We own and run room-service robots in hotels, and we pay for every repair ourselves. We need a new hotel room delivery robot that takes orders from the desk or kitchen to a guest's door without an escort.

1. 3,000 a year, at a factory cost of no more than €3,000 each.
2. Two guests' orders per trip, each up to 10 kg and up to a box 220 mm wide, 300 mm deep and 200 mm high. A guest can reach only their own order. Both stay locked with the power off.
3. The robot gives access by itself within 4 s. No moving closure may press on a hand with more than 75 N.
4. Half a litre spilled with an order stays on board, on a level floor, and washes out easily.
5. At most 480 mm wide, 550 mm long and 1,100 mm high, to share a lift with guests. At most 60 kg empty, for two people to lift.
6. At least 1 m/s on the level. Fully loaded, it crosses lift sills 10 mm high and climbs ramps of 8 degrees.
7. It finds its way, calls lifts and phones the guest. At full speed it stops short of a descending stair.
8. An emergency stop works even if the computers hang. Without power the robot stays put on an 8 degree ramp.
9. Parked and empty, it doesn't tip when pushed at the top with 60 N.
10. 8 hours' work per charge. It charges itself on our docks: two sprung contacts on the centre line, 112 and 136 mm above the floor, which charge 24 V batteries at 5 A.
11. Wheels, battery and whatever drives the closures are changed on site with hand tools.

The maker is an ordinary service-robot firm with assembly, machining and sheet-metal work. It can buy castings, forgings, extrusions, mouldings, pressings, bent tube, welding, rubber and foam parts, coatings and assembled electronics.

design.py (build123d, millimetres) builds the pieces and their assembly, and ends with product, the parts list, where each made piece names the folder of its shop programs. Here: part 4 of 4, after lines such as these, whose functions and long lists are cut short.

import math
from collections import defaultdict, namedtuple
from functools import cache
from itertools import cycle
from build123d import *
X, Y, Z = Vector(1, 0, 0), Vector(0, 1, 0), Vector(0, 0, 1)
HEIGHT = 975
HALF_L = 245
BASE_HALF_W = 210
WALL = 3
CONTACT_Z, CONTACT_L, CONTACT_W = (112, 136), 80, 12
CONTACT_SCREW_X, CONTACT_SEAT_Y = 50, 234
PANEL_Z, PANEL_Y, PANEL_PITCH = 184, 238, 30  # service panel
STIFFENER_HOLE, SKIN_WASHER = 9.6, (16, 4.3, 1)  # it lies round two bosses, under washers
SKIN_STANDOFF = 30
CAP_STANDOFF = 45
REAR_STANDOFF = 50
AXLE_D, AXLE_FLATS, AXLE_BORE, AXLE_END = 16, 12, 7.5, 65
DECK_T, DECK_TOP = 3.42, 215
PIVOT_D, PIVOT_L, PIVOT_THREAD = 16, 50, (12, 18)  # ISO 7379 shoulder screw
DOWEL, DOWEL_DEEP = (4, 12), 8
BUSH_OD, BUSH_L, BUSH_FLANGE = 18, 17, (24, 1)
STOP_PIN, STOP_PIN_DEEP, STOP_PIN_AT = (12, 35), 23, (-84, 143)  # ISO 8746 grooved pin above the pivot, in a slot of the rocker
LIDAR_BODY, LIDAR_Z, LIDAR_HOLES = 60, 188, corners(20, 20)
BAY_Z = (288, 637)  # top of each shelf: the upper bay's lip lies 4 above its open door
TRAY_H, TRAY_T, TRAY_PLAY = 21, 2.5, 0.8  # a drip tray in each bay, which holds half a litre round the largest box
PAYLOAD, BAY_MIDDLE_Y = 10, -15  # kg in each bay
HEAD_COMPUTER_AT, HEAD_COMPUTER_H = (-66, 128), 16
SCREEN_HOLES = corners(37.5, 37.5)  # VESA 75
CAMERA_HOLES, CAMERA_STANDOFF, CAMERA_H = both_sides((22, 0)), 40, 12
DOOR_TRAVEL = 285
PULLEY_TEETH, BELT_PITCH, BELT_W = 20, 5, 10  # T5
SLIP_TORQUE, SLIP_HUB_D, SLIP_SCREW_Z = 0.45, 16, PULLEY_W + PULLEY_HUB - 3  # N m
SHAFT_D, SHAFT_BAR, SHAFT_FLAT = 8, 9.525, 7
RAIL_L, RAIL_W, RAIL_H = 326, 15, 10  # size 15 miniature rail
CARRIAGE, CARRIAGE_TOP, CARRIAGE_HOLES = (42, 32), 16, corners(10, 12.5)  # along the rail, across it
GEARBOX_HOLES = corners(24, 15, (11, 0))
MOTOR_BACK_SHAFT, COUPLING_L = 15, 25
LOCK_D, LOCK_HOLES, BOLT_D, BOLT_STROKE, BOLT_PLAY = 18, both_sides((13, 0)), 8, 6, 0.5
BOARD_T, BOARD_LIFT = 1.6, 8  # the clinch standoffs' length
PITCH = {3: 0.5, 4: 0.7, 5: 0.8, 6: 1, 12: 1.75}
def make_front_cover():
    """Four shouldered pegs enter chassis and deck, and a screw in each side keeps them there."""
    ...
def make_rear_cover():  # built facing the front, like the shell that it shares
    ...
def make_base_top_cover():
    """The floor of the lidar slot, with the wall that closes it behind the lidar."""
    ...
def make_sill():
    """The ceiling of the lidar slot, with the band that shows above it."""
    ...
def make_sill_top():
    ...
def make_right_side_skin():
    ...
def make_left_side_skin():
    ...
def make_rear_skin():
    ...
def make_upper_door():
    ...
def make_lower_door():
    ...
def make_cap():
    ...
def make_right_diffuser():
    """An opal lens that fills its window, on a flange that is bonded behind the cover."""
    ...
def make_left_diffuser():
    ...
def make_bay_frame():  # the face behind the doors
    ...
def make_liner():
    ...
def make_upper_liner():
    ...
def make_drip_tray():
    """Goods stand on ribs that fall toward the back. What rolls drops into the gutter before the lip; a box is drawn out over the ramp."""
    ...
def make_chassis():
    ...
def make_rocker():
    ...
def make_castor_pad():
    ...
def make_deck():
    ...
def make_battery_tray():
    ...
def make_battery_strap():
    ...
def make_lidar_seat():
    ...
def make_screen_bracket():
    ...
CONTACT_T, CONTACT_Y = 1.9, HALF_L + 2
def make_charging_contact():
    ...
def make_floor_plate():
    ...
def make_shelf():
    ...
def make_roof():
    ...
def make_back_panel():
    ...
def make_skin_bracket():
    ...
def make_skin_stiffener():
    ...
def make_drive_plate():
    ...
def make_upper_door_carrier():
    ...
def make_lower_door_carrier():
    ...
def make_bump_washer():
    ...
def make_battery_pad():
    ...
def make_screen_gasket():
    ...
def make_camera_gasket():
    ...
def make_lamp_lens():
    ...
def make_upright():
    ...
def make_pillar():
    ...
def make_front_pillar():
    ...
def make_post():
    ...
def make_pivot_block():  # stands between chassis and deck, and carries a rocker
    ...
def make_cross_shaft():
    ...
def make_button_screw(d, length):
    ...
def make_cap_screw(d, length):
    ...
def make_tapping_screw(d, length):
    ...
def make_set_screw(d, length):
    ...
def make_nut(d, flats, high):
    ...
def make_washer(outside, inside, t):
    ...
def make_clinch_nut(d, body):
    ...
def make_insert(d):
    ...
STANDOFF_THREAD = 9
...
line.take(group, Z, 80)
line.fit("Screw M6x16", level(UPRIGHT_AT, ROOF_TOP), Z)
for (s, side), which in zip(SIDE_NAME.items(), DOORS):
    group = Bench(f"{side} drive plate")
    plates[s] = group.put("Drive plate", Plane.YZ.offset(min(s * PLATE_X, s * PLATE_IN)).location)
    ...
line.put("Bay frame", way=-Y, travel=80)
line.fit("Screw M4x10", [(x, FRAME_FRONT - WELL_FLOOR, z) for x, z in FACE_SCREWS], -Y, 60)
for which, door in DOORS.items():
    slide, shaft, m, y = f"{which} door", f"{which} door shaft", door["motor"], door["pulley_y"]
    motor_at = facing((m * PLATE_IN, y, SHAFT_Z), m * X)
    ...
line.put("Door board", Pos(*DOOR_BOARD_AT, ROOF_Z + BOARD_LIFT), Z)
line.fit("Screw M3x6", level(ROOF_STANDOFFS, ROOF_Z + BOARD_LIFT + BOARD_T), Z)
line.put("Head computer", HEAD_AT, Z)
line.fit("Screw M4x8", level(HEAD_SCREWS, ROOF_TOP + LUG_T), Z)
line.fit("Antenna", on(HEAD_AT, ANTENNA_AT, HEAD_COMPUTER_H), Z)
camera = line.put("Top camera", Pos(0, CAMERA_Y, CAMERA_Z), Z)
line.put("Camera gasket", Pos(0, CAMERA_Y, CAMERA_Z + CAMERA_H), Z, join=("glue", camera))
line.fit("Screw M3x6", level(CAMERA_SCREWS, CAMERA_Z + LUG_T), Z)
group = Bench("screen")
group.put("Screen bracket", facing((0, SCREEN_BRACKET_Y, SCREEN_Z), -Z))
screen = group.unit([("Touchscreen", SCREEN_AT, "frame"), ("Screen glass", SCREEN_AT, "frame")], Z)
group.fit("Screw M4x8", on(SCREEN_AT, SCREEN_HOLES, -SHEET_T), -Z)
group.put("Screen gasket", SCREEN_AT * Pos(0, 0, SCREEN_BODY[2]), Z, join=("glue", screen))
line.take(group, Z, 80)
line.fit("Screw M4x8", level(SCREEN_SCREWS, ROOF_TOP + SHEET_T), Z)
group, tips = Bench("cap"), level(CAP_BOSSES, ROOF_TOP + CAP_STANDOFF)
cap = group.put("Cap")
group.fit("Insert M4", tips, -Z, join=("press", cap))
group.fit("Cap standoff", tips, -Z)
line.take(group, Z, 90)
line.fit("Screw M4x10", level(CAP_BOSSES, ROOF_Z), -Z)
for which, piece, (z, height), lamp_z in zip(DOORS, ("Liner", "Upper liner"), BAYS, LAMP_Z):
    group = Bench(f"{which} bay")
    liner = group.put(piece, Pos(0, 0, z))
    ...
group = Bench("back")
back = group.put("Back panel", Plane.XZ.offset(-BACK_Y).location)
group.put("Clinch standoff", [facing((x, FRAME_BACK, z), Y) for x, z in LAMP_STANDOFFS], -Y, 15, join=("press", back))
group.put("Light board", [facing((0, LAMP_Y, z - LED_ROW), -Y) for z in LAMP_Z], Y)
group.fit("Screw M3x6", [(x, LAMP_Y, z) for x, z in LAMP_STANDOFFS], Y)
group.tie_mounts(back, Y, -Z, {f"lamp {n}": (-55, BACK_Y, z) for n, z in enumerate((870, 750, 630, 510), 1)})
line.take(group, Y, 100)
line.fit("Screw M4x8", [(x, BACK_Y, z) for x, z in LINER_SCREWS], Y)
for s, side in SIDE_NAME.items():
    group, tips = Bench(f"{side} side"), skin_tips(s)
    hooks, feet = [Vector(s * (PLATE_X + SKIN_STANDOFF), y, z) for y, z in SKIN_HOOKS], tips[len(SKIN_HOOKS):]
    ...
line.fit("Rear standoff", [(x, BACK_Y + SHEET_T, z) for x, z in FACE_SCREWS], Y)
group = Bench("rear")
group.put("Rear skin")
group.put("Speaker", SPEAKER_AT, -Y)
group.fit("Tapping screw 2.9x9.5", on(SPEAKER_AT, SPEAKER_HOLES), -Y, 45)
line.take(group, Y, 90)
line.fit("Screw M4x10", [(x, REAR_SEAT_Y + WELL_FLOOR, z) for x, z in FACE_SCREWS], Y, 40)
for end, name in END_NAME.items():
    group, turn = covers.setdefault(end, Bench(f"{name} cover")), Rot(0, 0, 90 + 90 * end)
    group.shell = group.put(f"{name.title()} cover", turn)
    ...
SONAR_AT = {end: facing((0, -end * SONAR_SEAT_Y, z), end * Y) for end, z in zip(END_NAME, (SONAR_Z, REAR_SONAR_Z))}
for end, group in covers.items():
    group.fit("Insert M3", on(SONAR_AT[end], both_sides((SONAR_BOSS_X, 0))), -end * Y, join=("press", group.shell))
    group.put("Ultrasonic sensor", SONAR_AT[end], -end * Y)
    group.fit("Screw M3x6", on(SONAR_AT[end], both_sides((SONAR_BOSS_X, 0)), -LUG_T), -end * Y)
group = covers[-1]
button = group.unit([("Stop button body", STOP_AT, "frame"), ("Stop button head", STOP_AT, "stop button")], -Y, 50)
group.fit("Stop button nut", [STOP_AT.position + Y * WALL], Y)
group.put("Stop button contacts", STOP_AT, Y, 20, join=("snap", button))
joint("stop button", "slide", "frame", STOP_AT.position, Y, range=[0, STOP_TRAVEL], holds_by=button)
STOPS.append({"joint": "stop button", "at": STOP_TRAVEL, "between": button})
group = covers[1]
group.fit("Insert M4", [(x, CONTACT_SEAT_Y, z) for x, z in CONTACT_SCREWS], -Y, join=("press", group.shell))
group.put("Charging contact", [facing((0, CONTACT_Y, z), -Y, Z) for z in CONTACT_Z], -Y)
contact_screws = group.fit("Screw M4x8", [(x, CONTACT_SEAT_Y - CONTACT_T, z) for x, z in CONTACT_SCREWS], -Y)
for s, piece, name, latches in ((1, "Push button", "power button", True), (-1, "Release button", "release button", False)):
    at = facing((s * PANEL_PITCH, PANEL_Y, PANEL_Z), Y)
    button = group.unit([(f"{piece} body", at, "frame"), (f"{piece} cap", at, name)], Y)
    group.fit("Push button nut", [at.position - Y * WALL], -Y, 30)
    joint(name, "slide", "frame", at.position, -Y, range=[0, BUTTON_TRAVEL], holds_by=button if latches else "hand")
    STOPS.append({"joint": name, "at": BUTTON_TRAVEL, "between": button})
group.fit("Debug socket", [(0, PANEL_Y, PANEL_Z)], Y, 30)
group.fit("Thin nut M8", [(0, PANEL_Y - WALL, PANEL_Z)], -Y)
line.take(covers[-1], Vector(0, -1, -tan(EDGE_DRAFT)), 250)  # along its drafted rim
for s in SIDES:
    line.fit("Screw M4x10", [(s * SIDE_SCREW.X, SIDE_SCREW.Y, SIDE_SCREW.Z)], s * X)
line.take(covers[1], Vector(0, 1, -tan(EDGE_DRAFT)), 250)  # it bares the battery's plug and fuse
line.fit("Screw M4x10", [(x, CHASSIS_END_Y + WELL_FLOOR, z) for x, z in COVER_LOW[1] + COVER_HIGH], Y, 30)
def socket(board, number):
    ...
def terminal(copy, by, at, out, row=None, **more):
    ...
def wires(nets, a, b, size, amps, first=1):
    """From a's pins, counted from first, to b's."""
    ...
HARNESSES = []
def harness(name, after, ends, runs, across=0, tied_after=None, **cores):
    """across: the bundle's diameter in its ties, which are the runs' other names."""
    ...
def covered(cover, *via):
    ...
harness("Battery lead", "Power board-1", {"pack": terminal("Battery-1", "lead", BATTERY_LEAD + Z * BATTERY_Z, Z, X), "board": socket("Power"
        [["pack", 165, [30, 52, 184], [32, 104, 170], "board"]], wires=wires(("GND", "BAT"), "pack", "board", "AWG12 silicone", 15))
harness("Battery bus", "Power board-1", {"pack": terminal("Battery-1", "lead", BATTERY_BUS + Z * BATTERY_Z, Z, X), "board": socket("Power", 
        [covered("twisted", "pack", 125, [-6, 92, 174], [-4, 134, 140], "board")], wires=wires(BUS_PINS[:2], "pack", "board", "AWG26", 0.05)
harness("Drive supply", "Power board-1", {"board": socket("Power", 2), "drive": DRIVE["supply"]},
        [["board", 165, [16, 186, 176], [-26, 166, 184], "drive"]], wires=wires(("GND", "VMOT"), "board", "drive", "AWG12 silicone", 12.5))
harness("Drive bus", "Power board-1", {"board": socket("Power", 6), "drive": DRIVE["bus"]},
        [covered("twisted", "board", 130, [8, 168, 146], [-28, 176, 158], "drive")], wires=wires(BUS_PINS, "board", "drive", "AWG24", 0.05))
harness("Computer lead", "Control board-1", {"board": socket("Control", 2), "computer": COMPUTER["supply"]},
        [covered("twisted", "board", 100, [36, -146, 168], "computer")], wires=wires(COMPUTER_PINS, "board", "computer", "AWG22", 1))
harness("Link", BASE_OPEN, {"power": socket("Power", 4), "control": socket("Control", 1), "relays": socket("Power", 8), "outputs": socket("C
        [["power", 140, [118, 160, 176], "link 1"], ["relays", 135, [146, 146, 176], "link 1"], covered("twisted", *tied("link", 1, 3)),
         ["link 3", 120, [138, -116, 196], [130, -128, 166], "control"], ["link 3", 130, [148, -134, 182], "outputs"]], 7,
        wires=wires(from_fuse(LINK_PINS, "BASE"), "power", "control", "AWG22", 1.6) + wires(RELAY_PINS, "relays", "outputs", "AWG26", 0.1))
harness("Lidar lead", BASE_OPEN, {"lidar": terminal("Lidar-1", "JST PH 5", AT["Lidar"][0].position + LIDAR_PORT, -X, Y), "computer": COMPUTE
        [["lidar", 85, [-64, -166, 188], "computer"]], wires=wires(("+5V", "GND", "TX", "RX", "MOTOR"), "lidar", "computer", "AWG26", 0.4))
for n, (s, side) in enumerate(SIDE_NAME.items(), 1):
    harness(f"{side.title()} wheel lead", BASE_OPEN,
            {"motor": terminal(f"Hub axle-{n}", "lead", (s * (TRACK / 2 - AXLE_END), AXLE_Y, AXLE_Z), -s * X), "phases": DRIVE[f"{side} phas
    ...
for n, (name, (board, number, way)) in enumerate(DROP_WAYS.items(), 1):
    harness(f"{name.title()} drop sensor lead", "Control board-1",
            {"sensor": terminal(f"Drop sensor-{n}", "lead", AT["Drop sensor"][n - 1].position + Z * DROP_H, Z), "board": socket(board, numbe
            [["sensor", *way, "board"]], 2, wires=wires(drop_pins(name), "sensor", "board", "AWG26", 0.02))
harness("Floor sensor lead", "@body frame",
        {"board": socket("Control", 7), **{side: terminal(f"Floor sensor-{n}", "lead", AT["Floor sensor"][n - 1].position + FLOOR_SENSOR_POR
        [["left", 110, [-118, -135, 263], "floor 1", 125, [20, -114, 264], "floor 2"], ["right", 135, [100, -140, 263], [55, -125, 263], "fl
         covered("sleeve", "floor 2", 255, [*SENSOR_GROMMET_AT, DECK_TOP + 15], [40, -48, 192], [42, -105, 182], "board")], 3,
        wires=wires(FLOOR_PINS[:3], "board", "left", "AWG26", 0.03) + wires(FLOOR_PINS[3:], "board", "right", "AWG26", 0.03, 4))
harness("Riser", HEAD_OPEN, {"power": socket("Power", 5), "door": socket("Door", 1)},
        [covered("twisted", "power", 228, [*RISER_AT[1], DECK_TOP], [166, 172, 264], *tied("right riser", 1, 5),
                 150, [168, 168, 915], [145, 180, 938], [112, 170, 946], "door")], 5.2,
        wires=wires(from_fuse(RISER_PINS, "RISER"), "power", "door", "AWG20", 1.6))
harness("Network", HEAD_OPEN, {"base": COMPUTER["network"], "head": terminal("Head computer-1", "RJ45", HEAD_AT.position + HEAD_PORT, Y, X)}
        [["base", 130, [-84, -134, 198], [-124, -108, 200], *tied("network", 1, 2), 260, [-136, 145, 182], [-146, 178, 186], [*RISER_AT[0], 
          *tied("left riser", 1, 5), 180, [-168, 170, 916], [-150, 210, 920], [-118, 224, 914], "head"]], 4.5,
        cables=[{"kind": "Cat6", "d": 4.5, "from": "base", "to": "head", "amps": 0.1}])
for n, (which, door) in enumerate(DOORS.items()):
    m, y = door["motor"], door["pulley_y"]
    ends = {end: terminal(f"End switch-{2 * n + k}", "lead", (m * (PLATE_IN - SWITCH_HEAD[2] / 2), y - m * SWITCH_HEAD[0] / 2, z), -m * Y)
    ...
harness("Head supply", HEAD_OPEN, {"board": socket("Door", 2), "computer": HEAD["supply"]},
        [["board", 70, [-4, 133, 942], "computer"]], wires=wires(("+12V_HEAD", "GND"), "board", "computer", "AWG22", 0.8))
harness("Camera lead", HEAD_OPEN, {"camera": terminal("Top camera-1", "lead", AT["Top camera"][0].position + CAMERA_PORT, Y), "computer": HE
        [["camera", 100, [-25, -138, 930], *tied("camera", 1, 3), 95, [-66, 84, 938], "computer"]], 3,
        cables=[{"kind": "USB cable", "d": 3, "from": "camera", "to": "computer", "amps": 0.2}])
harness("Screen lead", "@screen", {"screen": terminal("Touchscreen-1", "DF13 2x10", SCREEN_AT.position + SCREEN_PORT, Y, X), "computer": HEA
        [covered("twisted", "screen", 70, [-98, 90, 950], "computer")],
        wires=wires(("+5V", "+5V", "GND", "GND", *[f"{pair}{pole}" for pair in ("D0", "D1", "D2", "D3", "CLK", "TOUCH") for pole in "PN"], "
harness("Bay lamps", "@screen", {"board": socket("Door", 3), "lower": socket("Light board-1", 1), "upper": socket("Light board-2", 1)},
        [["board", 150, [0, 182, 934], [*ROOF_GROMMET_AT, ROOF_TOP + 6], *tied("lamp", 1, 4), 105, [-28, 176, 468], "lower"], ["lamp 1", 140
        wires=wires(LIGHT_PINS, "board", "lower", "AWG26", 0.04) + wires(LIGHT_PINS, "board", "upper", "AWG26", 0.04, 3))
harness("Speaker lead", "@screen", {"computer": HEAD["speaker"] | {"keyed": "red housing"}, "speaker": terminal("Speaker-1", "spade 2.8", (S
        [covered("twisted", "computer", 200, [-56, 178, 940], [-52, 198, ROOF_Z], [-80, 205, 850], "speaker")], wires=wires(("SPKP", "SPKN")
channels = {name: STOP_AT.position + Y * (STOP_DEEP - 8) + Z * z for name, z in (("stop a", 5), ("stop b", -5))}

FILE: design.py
harness("Front cover", "Stop button contacts-1",
        {"board": socket("Control", 3), "left": socket("Light board-3", 1), "right": socket("Light board-4", 1),
         "sonar": terminal("Ultrasonic sensor-1", "lead", SONAR_AT[-1].position + Vector(18, SONAR_BACK, -4), Y),
         **{name: terminal("Stop button contacts-1", "ferrule", at + Y * 8, Y, X, pitch=20) for name, at in channels.items()}},
        [covered("twisted", "board", 250, [92, -168, 168], [100, -135, 180], [72, -135, 190], [62, -180, 182], [50, -214, 150], "front hub"),
         ["front hub", 145, "front left", 95, [-120, -215, 125], "left"], ["front hub", 100, [120, -215, 125], "right"],
         ["front hub", 115, [42, -205, 185], "sonar"], ["front hub", 145, [40, -200, 160], [24, -160, 172], "stop a"], ["front hub", 135, [36, -200, 150], [22, -162, 158], "stop b"]], 5.8,
        wires=[wire for end, first, count in (("left", 1, 2), ("stop a", 3, 2), ("stop b", 5, 2), ("sonar", 7, 4), ("right", 11, 2))
               for wire in wires(FRONT_PINS[first - 1:first - 1 + count], "board", end, "AWG24", 0.1, first)])
harness("Rear cover", "Debug socket-1",
        {"board": socket("Power", 7), "right": socket("Light board-5", 1), "left": socket("Light board-6", 1),
         "ranging": socket("Power", 9), "sonar": terminal("Ultrasonic sensor-2", "lead", SONAR_AT[1].position + Vector(18, -SONAR_BACK, -4), -Y),
         "debug": terminal("Debug socket-1", "solder", (0, PANEL_Y - DEBUG_DEEP, PANEL_Z), -Y, X, pitch=2),
         **{name: terminal(f"{piece} button body-1", "solder", (s * PANEL_PITCH, PANEL_Y - BUTTON_DEEP, PANEL_Z), -Y, X, pitch=8) for piece, s, name in (("Push", 1, "power"), ("Release", -1, "release"))}},
        [covered("twisted", "board", 260, [100, 180, 150], [80, 140, 175], [76, 160, 198], [84, 205, 178], "rear hub"),
         covered("twisted", "ranging", 270, [128, 190, 150], [100, 150, 165], [92, 165, 196], [92, 205, 182], "rear hub"), ["rear hub", 85, [34, 204, 146], "sonar"],
         ["rear hub", 145, [0, 214, 160], "rear left", 105, [-120, 215, 130], "left"], ["rear hub", 110, [120, 218, 130], "right"],
         ["rear hub", 80, [44, 196, 178], "power"], ["rear hub", 95, [12, 204, 170], "debug"], ["rear hub", 135, [-14, 194, 172], "release"]], 3.4,
        wires=[wire for end, first, count in (("left", 1, 2), ("release", 3, 2), ("debug", 5, 3), ("power", 8, 2), ("right", 10, 2))
               for wire in wires(REAR_PINS[first - 1:first - 1 + count], "board", end, "AWG26", 1 if end == "release" else 0.05, first)]
        + wires(REAR_SONAR_PINS, "ranging", "sonar", "AWG26", 0.03))
harness("Charging lead", "Debug socket-1",
        {"board": socket("Power", 3), **{name: terminal(screw, "ring M4", (CONTACT_SCREW_X, CONTACT_SEAT_Y - CONTACT_T, z), X, -Y)
                                         for name, screw, z in zip(("minus", "plus"), contact_screws[2:], CONTACT_Z)}},
        [["board", 250, [160, 180, 138], [182, 150, 128], [186, 175, 104], [165, 210, 104], [130, 226, 116], "charge"], ["charge", 42, "plus"], ["charge", 38, "minus"]], 4,
        wires=[["CHARGE", "board.1", "plus.1", "AWG18 silicone red", 5], ["GND", "board.2", "minus.1", "AWG18 silicone black", 5]])


# ================================================================ list of pieces
def made(material, finish, *names, **more):
    return {name: {"folder": name.lower().replace(" ", "_"), "material": material, "finish": finish, **more} for name in names}


def bought(name, material, finish, grams, *threads, **more):
    return {"bought": name, "material": material, "finish": finish, "grams": grams, **({"threads": sum(threads, [])} if threads else {}), **more}


def threads(d, points, z0, z1, pitch=None, male=False):
    return [{"male": male, "d": d, "pitch": pitch or PITCH[d], "from": [*p, z0], "to": [*p, z1]} for p in points]


def stud(d, z0, z1, pitch=None):
    return threads(d, [(0, 0)], z0, z1, pitch, male=True)


def bore(d, z0, z1, pitch=None):
    return threads(d, [(0, 0)], z0, z1, pitch)


def set_screw_threads(r, *heights):
    return [{"male": False, "d": 4, "pitch": PITCH[4], "from": [r, 0, z], "to": [SHAFT_FLAT - SHAFT_D / 2, 0, z]} for z in heights]


def male_standoff(length, stud_l):
    return bought(f"hexagon standoff M4 x {length}, male-female{PATCH}", "brass C360", "nickel", round(0.35 * length), stud(4, 0, -stud_l), bore(4, length, length - STANDOFF_THREAD))


SHEET_STEEL, PLATE_STEEL, BAR_STEEL, STAINLESS = "steel DC01", "mild steel S235", "free-cutting steel 11SMnPb30", "stainless steel 303"
STRONG_STEEL = "structural steel S355"
SOFT_ALU, HARD_ALU, BRASS = "aluminium 5052-H32", "aluminium 6061-T6", "brass C260"
HUB_MOTOR = "5.5 inch servo hub motor 24 V 150 W 5 N m, with encoder, two 6003-2RS bearings and spring-applied brake 5 N m"
CASTOR = "twin-wheel swivel castor 65 mm, 50 kg, with polyurethane treads, ball race and top plate"
DOOR_MOTOR = "worm gear motor 5840, 12 V 15 W 60 rpm 1 N m, double shaft, with Hall encoder"
IDLER = "T5 idler pulley, 20 teeth, on two ball bearings and an eccentric sleeve"
PULLEY = f"T5 timing pulley, 20 teeth, on a friction slip hub set to {SLIP_TORQUE} N m, bore 8"
SCREEN = "10.1 inch touchscreen 5 V 3 W, open frame, VESA 75"
STOP_BUTTON = "emergency stop button 22 mm, latching, twist to release"
PUSH_BUTTON = "latching push button switch 16 mm, 36 V 2 A"
RELEASE_BUTTON = "momentary push button switch 16 mm, normally open, spring return, 36 V 3 A"
DOOR_SOLENOID = f"solenoid latch 12 V 4 W, spring-thrown bevelled bolt {BOLT_D}, stroke {BOLT_STROKE}, 1 kN across the bolt"
ROCKER_SOLENOID = f"solenoid locking bolt 24 V 4 W, continuous duty, spring-thrown bolt {BOLT_D}, stroke {BOLT_STROKE}, 1 kN across the bolt"
PATCH = " with nylon locking patch"  # DIN 267-28: the robot shakes, and liquid lockers crack ABS
STANDARD = {"Screw": "ISO7380 {}" + PATCH, "Cap screw": "ISO4762 {}" + PATCH, "Set screw": "ISO4026 {}" + PATCH,
            "Tapping screw": "TAPPING {}", "Clinch nut": "CLINCH {}"}

PIECES = {
    **made("ABS", "white paint", "Front cover", "Rear cover", "Base top cover", "Sill", "Sill top", "Right side skin", "Left side skin", "Rear skin", "Upper door", "Lower door", "Cap"),
    **made("ABS", "light grey plastic", "Bay frame", "Liner", "Upper liner"),
    **made("PP", "dark grey plastic", "Drip tray"),
    **made("PC", "#cfe0ff plastic", "Right diffuser", "Left diffuser"),
    **made("PC", "white plastic", "Lamp lens"),
    **made("PA6-GF30", "black plastic", "Belt clamp"),
    **made(PLATE_STEEL, "black paint", "Chassis"),
    **made(STRONG_STEEL, "zinc steel", "Rocker"),
    **made(PLATE_STEEL, "zinc steel", "Castor pad", "Skin stiffener"),
    **made(SHEET_STEEL, "zinc steel", "Battery tray", "Battery strap", "Lidar seat", "Screen bracket", "Skin bracket"),
    **made(SOFT_ALU, "aluminium", "Deck", "Shelf", "Back panel"),
    **made(SOFT_ALU, "black anodised aluminium", "Upper door carrier", "Lower door carrier"),
    **made(HARD_ALU, "aluminium", "Floor plate", "Drive plate", "Upright", "Roof", "Pivot block"),
    **made(BAR_STEEL, "zinc steel", "Pillar", "Front pillar", "Post"),
    **made(STAINLESS, "stainless steel", "Cross shaft"),
    **made(BRASS, "nickel", "Charging contact"),
    **made("rubber NBR", "black rubber", "Bump washer"),
    **made("foam", "black rubber", "Battery pad", "Screen gasket", "Camera gasket"),
    **made("FR4", "green plastic", "Power board", "Control board", "Door board"),
    **made("FR4", "white plastic", "Light board"),
    **{name: {"bought": STANDARD[kind].format(size)} for name in AT for kind, _, size in [name.rpartition(" ")] if kind in STANDARD},
    "Clinch standoff": {"bought": f"STANDOFF M3x{BOARD_LIFT}"},
    "Insert M3": {"bought": "INSERT M3x4"},
    "Insert M4": {"bought": "INSERT M4x6"},
    "Axle nut": {"bought": "ISO4035 M16x1.5" + PATCH},
    "Thin nut M8": {"bought": "ISO4035 M8x1" + PATCH},
    "Thin nut M12": {"bought": "ISO4035 M12" + PATCH},
    "Dowel": {"bought": "ISO2338 {}x{}".format(*DOWEL)},
    "Stop pin": bought("grooved pin {} x {}, round head, steel, ISO 8746".format(*STOP_PIN), BAR_STEEL, "zinc steel", 45),
    "Shaft bearing inner ring": {"bought": "BEARING 688"},
    "Shaft bearing outer ring": {"bought": "BEARING 688"},
    "Skin standoff": male_standoff(SKIN_STANDOFF, 6),
    "Cap standoff": male_standoff(CAP_STANDOFF, 6),
    "Rear standoff": male_standoff(REAR_STANDOFF, 10),
    "Skin hook": bought(f"shoulder screw 5 x {HOOK_NECK}, M4{PATCH}", "stainless steel 304", "stainless steel", 3.5, stud(4, 0, -HOOK_THREAD)),
    "Skin washer": bought("large washer M4, {} x {} x {}".format(*SKIN_WASHER), "stainless steel 304", "stainless steel", 1.5),
    "Camera standoff": bought(f"hexagon standoff M3 x {CAMERA_STANDOFF}", "brass C360", "nickel", 7, bore(3, 0, CAMERA_STANDOFF)),
    "Pivot screw": bought(f"shoulder screw ISO 7379 {PIVOT_D} x {PIVOT_L}, M12, 12.9, ground", "alloy steel 42CrMo4", "blackened steel", 130, stud(PIVOT_THREAD[0], 0, -PIVOT_THREAD[1])),
    "Pivot bush": bought(f"flanged polymer plain bush {PIVOT_D} x {BUSH_OD} x {BUSH_L}", "acetal (POM)", "dark grey plastic", 1.5),
    "Grommet": bought("rubber grommet for a 30 hole in 3.5 sheet", "rubber", "black rubber", 4, flexible=True),
    "Tie mount": bought("self-adhesive cable tie mount 13 x 13", "PA6", "white plastic", 0.4),
    "Hub axle": bought(HUB_MOTOR, "steel C45", "steel", 175, stud(AXLE_D, -AXLE_END, HUB_SHOULDER - 5, 1.5)),
    "Hub brake": bought(HUB_MOTOR, PLATE_STEEL, "zinc steel", 520),
    "Hub brake disc": bought(HUB_MOTOR, "steel C45", "steel", 60),
    "Hub stator": bought(HUB_MOTOR, "electrical steel M270-35A", "steel", 590),
    "Hub windings": bought(HUB_MOTOR, "copper", "copper", 480),
    "Hub encoder": bought(HUB_MOTOR, "FR4", "green plastic", 5),
    "Hub rotor": bought(HUB_MOTOR, "cast steel", "black paint", 760),
    "Hub magnets": bought(HUB_MOTOR, "steel C45", "nickel", 180),
    "Hub cover": bought(HUB_MOTOR, "aluminium A380", "black paint", 115),
    "Hub bearing inner ring": bought(HUB_MOTOR, "bearing steel 100Cr6", "steel", 14),
    "Hub bearing outer ring": bought(HUB_MOTOR, "bearing steel 100Cr6", "steel", 25),
    "Tyre": bought(HUB_MOTOR, "rubber", "black rubber", 230),
    "Castor mount": bought(CASTOR, PLATE_STEEL, "zinc steel", 150),
    "Castor fork": bought(CASTOR, "PA6-GF30", "black plastic", 55),
    "Castor wheel": bought(CASTOR, "PA6", "dark grey plastic", 95),
    "Door motor": bought(DOOR_MOTOR, "zinc", "zinc steel", 380, threads(4, GEARBOX_HOLES, 0, -GEARBOX_THREAD)),
    "Door motor shaft": bought(DOOR_MOTOR, "steel C45", "steel", 30),
    "Shaft coupling": bought("rigid shaft coupling 8 x 8", HARD_ALU, "aluminium", 14, set_screw_threads(9, -COUPLING_L / 4, COUPLING_L / 4)),
    "Drive pulley": bought(PULLEY, HARD_ALU, "aluminium", 22),
    "Slip hub": bought(PULLEY, "steel C45", "blackened steel", 48, set_screw_threads(SLIP_HUB_D / 2, SLIP_SCREW_Z)),
    "Idler pulley": bought(IDLER, HARD_ALU, "aluminium", 28),
    "Idler sleeve": bought(IDLER, "bearing steel 100Cr6", "steel", 10),
    "Door belt": bought(f"T5 timing belt {BELT_W} x {BELT_TEETH * BELT_PITCH}", "rubber", "black rubber", 28, flexible=True),
    "Door rail": bought(f"miniature profile rail size 15 x {RAIL_L}", "bearing steel 100Cr6", "steel", 345),
    "Door carriage": bought("ball carriage for a miniature profile rail size 15", "bearing steel 100Cr6", "steel", 59, threads(3, CARRIAGE_HOLES, CARRIAGE_TOP, CARRIAGE_TOP - CARRIAGE_THREAD)),
    "Door buffer": bought("rubber buffer 12 x 13 with steel washer", "rubber", "black rubber", 2),
    "End switch": bought("inductive proximity switch M8, 12 V NPN, 3 mm on all metals (factor 1)", "brass C360", "nickel", 12, stud(8, 0, SWITCH_L, 1)),
    "Door lock": bought(DOOR_SOLENOID, PLATE_STEEL, "zinc steel", 52),

    "Door lock bolt": bought(DOOR_SOLENOID, "steel C45", "nickel", 8),
    "Rocker lock": bought(ROCKER_SOLENOID, PLATE_STEEL, "zinc steel", 88),
    "Rocker lock bolt": bought(ROCKER_SOLENOID, "steel C45", "nickel", 7.5),
    "Battery": bought("lithium-ion battery pack 24 V 30 Ah, 42 cells 21700, with protection board, thermistor and gauge on CAN", "PVC", "#2456a6 plastic", 3900),
    "Servo drive": bought("two-channel servo drive 24 V 15 A with CAN", HARD_ALU, "black paint", 420),
    "Navigation computer": bought("fanless navigation computer 12 V 10 W with CAN", HARD_ALU, "aluminium", 400),
    "Head computer": bought("Android computer 12 V 5 W with Wi-Fi, 4G and lift radio", HARD_ALU, "aluminium", 220, threads(SMA_D, ANTENNA_AT, HEAD_COMPUTER_H, HEAD_COMPUTER_H + 5, SMA_PITCH, male=True)),
    "Antenna": bought("stub antenna, SMA", "PC", "black plastic", 5, bore(SMA_D, 0, 6, SMA_PITCH)),
    "Lidar": bought("2D lidar sensor 5 V 2 W, 25 m", "PC", "black plastic", 190, threads(3, LIDAR_HOLES, 0, LIDAR_THREAD)),
    "Ultrasonic sensor": bought("ultrasonic sensor pair 5 V", "ABS", "black plastic", 14),
    "Drop sensor": bought("infrared drop sensor 5 V", "ABS", "black plastic", 5),
    "Floor sensor": bought("infrared range finder 5 V, 1.5 m, with switching output", "ABS", "black plastic", 6),
    "Top camera": bought("USB camera module 5 V 1 W", "ABS", "black plastic", 18),
    "Touchscreen": bought(SCREEN, SHEET_STEEL, "black paint", 480, threads(4, SCREEN_HOLES, 0, SCREEN_THREAD)),
    "Screen glass": bought(SCREEN, "glass", "#7fd4f5 plastic", 100),
    "Speaker": bought("loudspeaker 50 mm, 4 ohm 3 W", SHEET_STEEL, "black paint", 85),
    "Stop button body": bought(STOP_BUTTON, "PA6", "light grey plastic", 10, stud(22, 0, -STOP_NECK, 1.5)),
    "Stop button head": bought(STOP_BUTTON, "PA6", "#c0182a plastic", 10),
    "Stop button nut": bought("panel nut M22 x 1.5", "PA6", "black plastic", 2, bore(22, 0, 5, 1.5)),
    "Stop button contacts": bought("snap-on switch contact block, 2 NC, 24 V 3 A", "PA6", "black plastic", 22),
    "Push button body": bought(PUSH_BUTTON, "stainless steel 304", "stainless steel", 13, stud(16, 0, -15, 1)),
    "Push button cap": bought(PUSH_BUTTON, "stainless steel 304", "stainless steel", 3),
    "Release button body": bought(RELEASE_BUTTON, "stainless steel 304", "stainless steel", 13, stud(16, 0, -15, 1)),
    "Release button cap": bought(RELEASE_BUTTON, "stainless steel 304", "stainless steel", 3),
    "Push button nut": bought("panel nut M16 x 1", "brass C360", "nickel", 3, bore(16, 0, 3, 1)),
    "Debug socket": bought("panel socket M8, three ways", "brass C360", "nickel", 7, stud(8, 0, -10, 1)),
}


def placed(piece, shape):
    return [place * shape for place in AT[piece]]


if __name__ == "__main__":
    assembly = Compound(children=[
        *placed("Chassis", make_chassis()),  # Chassis
        *placed("Clinch standoff", make_clinch_standoff()),  # Clinch standoff
        *placed("Clinch nut M5", make_clinch_nut(5, 8.7)),  # Clinch nut M5
        *placed("Clinch nut M4", make_clinch_nut(4, 7.9)),  # Clinch nut M4
        *placed("Castor mount", make_castor_mount()),  # Castor mount
        *placed("Castor fork", make_castor_fork()),  # Castor fork
        *placed("Castor wheel", make_castor_wheel()),  # Castor wheel
        *placed("Screw M5x8", make_button_screw(5, 8)),  # Screw M5x8
        *placed("Tie mount", make_tie_mount()),  # Tie mount
        *placed("Pillar", make_pillar()),  # Pillar
        *placed("Screw M6x12", make_button_screw(6, 12)),  # Screw M6x12
        *placed("Front pillar", make_front_pillar()),  # Front pillar
        *placed("Rocker", make_rocker()),  # Rocker
        *placed("Castor pad", make_castor_pad()),  # Castor pad
        *placed("Pivot block", make_pivot_block()),  # Pivot block
        *placed("Dowel", make_dowel(*DOWEL)),  # Dowel
        *placed("Stop pin", make_stop_pin()),  # Stop pin
        *placed("Bump washer", make_bump_washer()),  # Bump washer
        *placed("Pivot screw", make_pivot_screw()),  # Pivot screw
        *placed("Thin nut M12", make_nut(12, 18, 6)),  # Thin nut M12
        *placed("Pivot bush", make_pivot_bush()),  # Pivot bush
        *placed("Hub stator", make_hub_stator()),  # Hub stator
        *placed("Hub rotor", make_hub_rotor()),  # Hub rotor
        *placed("Tyre", make_tyre()),  # Tyre
        *placed("Hub axle", make_hub_axle()),  # Hub axle
        *placed("Hub windings", make_hub_windings()),  # Hub windings
        *placed("Hub encoder", make_hub_encoder()),  # Hub encoder
        *placed("Hub magnets", make_hub_magnets()),  # Hub magnets
        *placed("Hub cover", make_hub_cover()),  # Hub cover
        *placed("Hub bearing inner ring", make_inner_ring(HUB_BEARING)),  # Hub bearing inner ring
        *placed("Hub bearing outer ring", make_outer_ring(HUB_BEARING)),  # Hub bearing outer ring
        *placed("Axle nut", make_nut(AXLE_D, 24, 8)),  # Axle nut
        *placed("Hub brake", make_hub_brake()),  # Hub brake
        *placed("Hub brake disc", make_hub_brake_disc()),  # Hub brake disc
        *placed("Rocker lock", make_rocker_lock()),  # Rocker lock
        *placed("Rocker lock bolt", make_rocker_lock_bolt()),  # Rocker lock bolt
        *placed("Battery strap", make_battery_strap()),  # Battery strap
        *placed("Battery pad", make_battery_pad()),  # Battery pad
        *placed("Screw M4x8", make_button_screw(4, 8)),  # Screw M4x8
        *placed("Servo drive", make_servo_drive()),  # Servo drive
        *placed("Navigation computer", make_navigation_computer()),  # Navigation computer
        *placed("Drop sensor", make_drop_sensor()),  # Drop sensor
        *placed("Screw M3x6", make_button_screw(3, 6)),  # Screw M3x6
        *placed("Power board", make_power_board()),  # Power board
        *placed("Control board", make_control_board()),  # Control board
        *placed("Deck", make_deck()),  # Deck
        *placed("Grommet", make_grommet(DECK_T)),  # Grommet
        *placed("Post", make_post()),  # Post
        *placed("Lidar seat", make_lidar_seat()),  # Lidar seat
        *placed("Lidar", make_lidar()),  # Lidar
        *placed("Base top cover", make_base_top_cover()),  # Base top cover
        *placed("Screw M4x14", make_button_screw(4, 14)),  # Screw M4x14
        *placed("Floor plate", make_floor_plate()),  # Floor plate
        *placed("Floor sensor", make_floor_sensor()),  # Floor sensor
        *placed("Upright", make_upright()),  # Upright
        *placed("Screw M6x16", make_button_screw(6, 16)),  # Screw M6x16
        *placed("Sill", make_sill()),  # Sill
        *placed("Sill top", make_sill_top()),  # Sill top
        *placed("Tapping screw 3.9x19", make_tapping_screw(3.9, 19)),  # Tapping screw 3.9x19
        *placed("Roof", make_roof()),  # Roof
        *placed("Camera standoff", make_nut(3, 5.5, CAMERA_STANDOFF)),  # Camera standoff
        *placed("Drive plate", make_drive_plate()),  # Drive plate
        *placed("Screw M5x12", make_button_screw(5, 12)),  # Screw M5x12
        *placed("Bay frame", make_bay_frame()),  # Bay frame
        *placed("Screw M4x10", make_button_screw(4, 10)),  # Screw M4x10
        *placed("Door motor", make_door_motor()),  # Door motor
        *placed("Door motor shaft", make_door_motor_shaft()),  # Door motor shaft
        *placed("Shaft coupling", make_shaft_coupling()),  # Shaft coupling
        *placed("Cross shaft", make_cross_shaft()),  # Cross shaft
        *placed("Set screw M4x6", make_set_screw(4, 6)),  # Set screw M4x6
        *placed("Shaft bearing outer ring", make_outer_ring(SHAFT_BEARING)),  # Shaft bearing outer ring
        *placed("Shaft bearing inner ring", make_inner_ring(SHAFT_BEARING)),  # Shaft bearing inner ring
        *placed("Slip hub", make_slip_hub()),  # Slip hub
        *placed("End switch", make_end_switch()),  # End switch
        *placed("Thin nut M8", make_nut(8, 13, 4)),  # Thin nut M8
        *placed("Door lock", make_door_lock()),  # Door lock
        *placed("Door lock bolt", make_door_lock_bolt()),  # Door lock bolt
        *placed("Drive pulley", make_drive_pulley()),  # Drive pulley
        *placed("Idler pulley", make_idler_pulley()),  # Idler pulley
        *placed("Idler sleeve", make_idler_sleeve()),  # Idler sleeve
        *placed("Screw M5x30", make_button_screw(5, 30)),  # Screw M5x30
        *placed("Door rail", make_door_rail()),  # Door rail
        *placed("Cap screw M3x10", make_cap_screw(3, 10)),  # Cap screw M3x10
        *placed("Door carriage", make_door_carriage()),  # Door carriage
        *placed("Door buffer", make_door_buffer()),  # Door buffer
        *placed("Lower door", make_lower_door()),  # Lower door
        *placed("Insert M3", make_insert(3)),  # Insert M3
        *placed("Lower door carrier", make_lower_door_carrier()),  # Lower door carrier
        *placed("Belt clamp", make_belt_clamp()),  # Belt clamp
        *placed("Door belt", make_door_belt()),  # Door belt
        *placed("Upper door", make_upper_door()),  # Upper door
        *placed("Upper door carrier", make_upper_door_carrier()),  # Upper door carrier
        *placed("Door board", make_door_board()),  # Door board
        *placed("Head computer", make_head_computer()),  # Head computer
        *placed("Antenna", make_antenna()),  # Antenna
        *placed("Top camera", make_top_camera()),  # Top camera
        *placed("Camera gasket", make_camera_gasket()),  # Camera gasket
        *placed("Screen bracket", make_screen_bracket()),  # Screen bracket
        *placed("Touchscreen", make_touchscreen()),  # Touchscreen
        *placed("Screen glass", make_screen_glass()),  # Screen glass
        *placed("Screen gasket", make_screen_gasket()),  # Screen gasket
        *placed("Cap", make_cap()),  # Cap
        *placed("Insert M4", make_insert(4)),  # Insert M4
        *placed("Cap standoff", make_standoff(CAP_STANDOFF, 6)),  # Cap standoff
        *placed("Shelf", make_shelf()),  # Shelf
        *placed("Liner", make_liner()),  # Liner
        *placed("Upper liner", make_upper_liner()),  # Upper liner
        *placed("Drip tray", make_drip_tray()),  # Drip tray
        *placed("Lamp lens", make_lamp_lens()),  # Lamp lens
        *placed("Back panel", make_back_panel()),  # Back panel
        *placed("Light board", make_light_board()),  # Light board
        *placed("Left side skin", make_left_side_skin()),  # Left side skin
        *placed("Skin stiffener", make_skin_stiffener()),  # Skin stiffener
        *placed("Skin washer", make_washer(*SKIN_WASHER)),  # Skin washer
        *placed("Skin standoff", make_standoff(SKIN_STANDOFF, 6)),  # Skin standoff
        *placed("Skin hook", make_skin_hook()),  # Skin hook
        *placed("Skin bracket", make_skin_bracket()),  # Skin bracket
        *placed("Right side skin", make_right_side_skin()),  # Right side skin
        *placed("Rear standoff", make_standoff(REAR_STANDOFF, 10)),  # Rear standoff
        *placed("Rear skin", make_rear_skin()),  # Rear skin
        *placed("Speaker", make_speaker()),  # Speaker
        *placed("Tapping screw 2.9x9.5", make_tapping_screw(2.9, 9.5)),  # Tapping screw 2.9x9.5
        *placed("Battery", make_battery()),  # Battery
        *placed("Battery tray", make_battery_tray()),  # Battery tray
        *placed("Front cover", make_front_cover()),  # Front cover

        *placed("Left diffuser", make_left_diffuser()),  # Left diffuser
        *placed("Right diffuser", make_right_diffuser()),  # Right diffuser
        *placed("Rear cover", make_rear_cover()),  # Rear cover
        *placed("Ultrasonic sensor", make_ultrasonic_sensor()),  # Ultrasonic sensor
        *placed("Stop button body", make_stop_button_body()),  # Stop button body
        *placed("Stop button head", make_stop_button_head()),  # Stop button head
        *placed("Stop button nut", make_nut(22, 27, 5)),  # Stop button nut
        *placed("Stop button contacts", make_stop_button_contacts()),  # Stop button contacts
        *placed("Charging contact", make_charging_contact()),  # Charging contact
        *placed("Push button body", make_push_button_body()),  # Push button body
        *placed("Push button cap", make_push_button_cap()),  # Push button cap
        *placed("Release button body", make_push_button_body()),  # Release button body
        *placed("Release button cap", make_push_button_cap()),  # Release button cap
        *placed("Push button nut", make_nut(16, 19, 3)),  # Push button nut
        *placed("Debug socket", make_debug_socket()),  # Debug socket
    ])

    product = {
        "name": "Hotel room delivery robot",
        "yearly": 3000,
        "pieces": PIECES,
        "bodies": BODIES,
        "joins": JOINS,
        "joints": JOINTS,
        "stops": STOPS,
        "couples": COUPLES,
        "drives": DRIVES,
        "rolls": {"along": [0, -1, 0], "wheels": WHEELS},
        "tools": [{"on": f"Drip tray-{n}", "at": [0, BAY_MIDDLE_Y, z + WALL + TRAY_T], "payload_kg": PAYLOAD} for n, z in enumerate(BAY_Z, 1)],
        "carries": [{"on": [f"Drip tray-{n}"], "newtons": 10 * PAYLOAD} for n in (1, 2)],
        "order": line.steps,
        # Rails
        #   VBAT   24 V, 25 A fuse: from the battery (Battery lead); charged at 5 A through a fuse, the charge relay and two diodes (Charging lead)
        #   VMOT   24 V, 12.5 A, 30 A peak: VBAT through both stop relays; the second closes after a precharge (Drive supply)
        #   BRAKE  24 V, 1 A, 2 A fuses: VMOT through the brake relay, or VBAT while the release button is held; without it brakes and rocker locks hold (wheel leads)
        #   VIN    24 V, 4 A fuse: from battery or dock, each behind its own diodes, so the dock reaches the battery only through the charge relay
        #   +12V   12 V, 5 A: the power board's converter from VIN, which the power button enables; fused at 2.5 A (Link, Computer lead) and 3.5 A (Riser)
        #   VDOOR  12 V, 1.6 A, one door and its lock at a time: the riser's fused +12V through a relay whose coil lies beside the first stop relay's (Riser)
        #   +5V and +3V3, 0.2 A: regulators on control board and door board; each computer feeds its own 5 V units
        # Drivers and inputs
        #   hub motors and their encoders: servo drive (wheel leads), commanded over CAN (Drive bus)
        #   door motors and their encoders: two DRV8871 and a current shunt on the door board (door motor leads); end switches (door switches)
        #   door locks: a switch each on the door board, behind a 0.5 A fuse (door switches)
        #   stop button: channel A feeds the coils of the first stop relay and the door relay, channel B those of the second and the brake relay;
        #     the control board reads both, switches each coil's return, and finds a welded contact by the voltage behind it (Front cover, Link)
        #   battery: charge, current and temperature over CAN (Battery bus); the control board reads the dock's voltage and works the charge relay
        #   ultrasound and corner lights (Front cover, Rear cover), drop and floor sensors (their leads), debug socket: control board
        #   lidar: navigation computer (Lidar lead, Computer lead), which talks to the head computer (Network)
        #   screen, camera, speaker: head computer (their leads, Head supply); bay lamps: door board (Bay lamps)
        "harnesses": HARNESSES,
        "show": [
            {"light": True, "seconds": 0.3},
            {"move": {"left rocker lock": BOLT_STROKE, "right rocker lock": BOLT_STROKE}, "seconds": 0.1},
            {"move": {"roll": 600}, "seconds": 1.5},
            {"move": {"left rocker lock": 0, "right rocker lock": 0, "upper door lock": BOLT_STROKE}, "seconds": 0.1},
            {"move": {"upper door": DOOR_TRAVEL}, "seconds": 3},
            {"move": {"upper door": 0}, "seconds": 3},
            {"move": {"upper door lock": 0, "lower door lock": BOLT_STROKE}, "seconds": 0.1},
            {"move": {"lower door": DOOR_TRAVEL}, "seconds": 3},
        ],
        "spec": {
            "size": [2 * BASE_HALF_W, 2 * HALF_L, HEIGHT],
            "grams": 50000,
            "volts": 24,
            "watts": 60,
            "run_hours": 8,
        },
    }
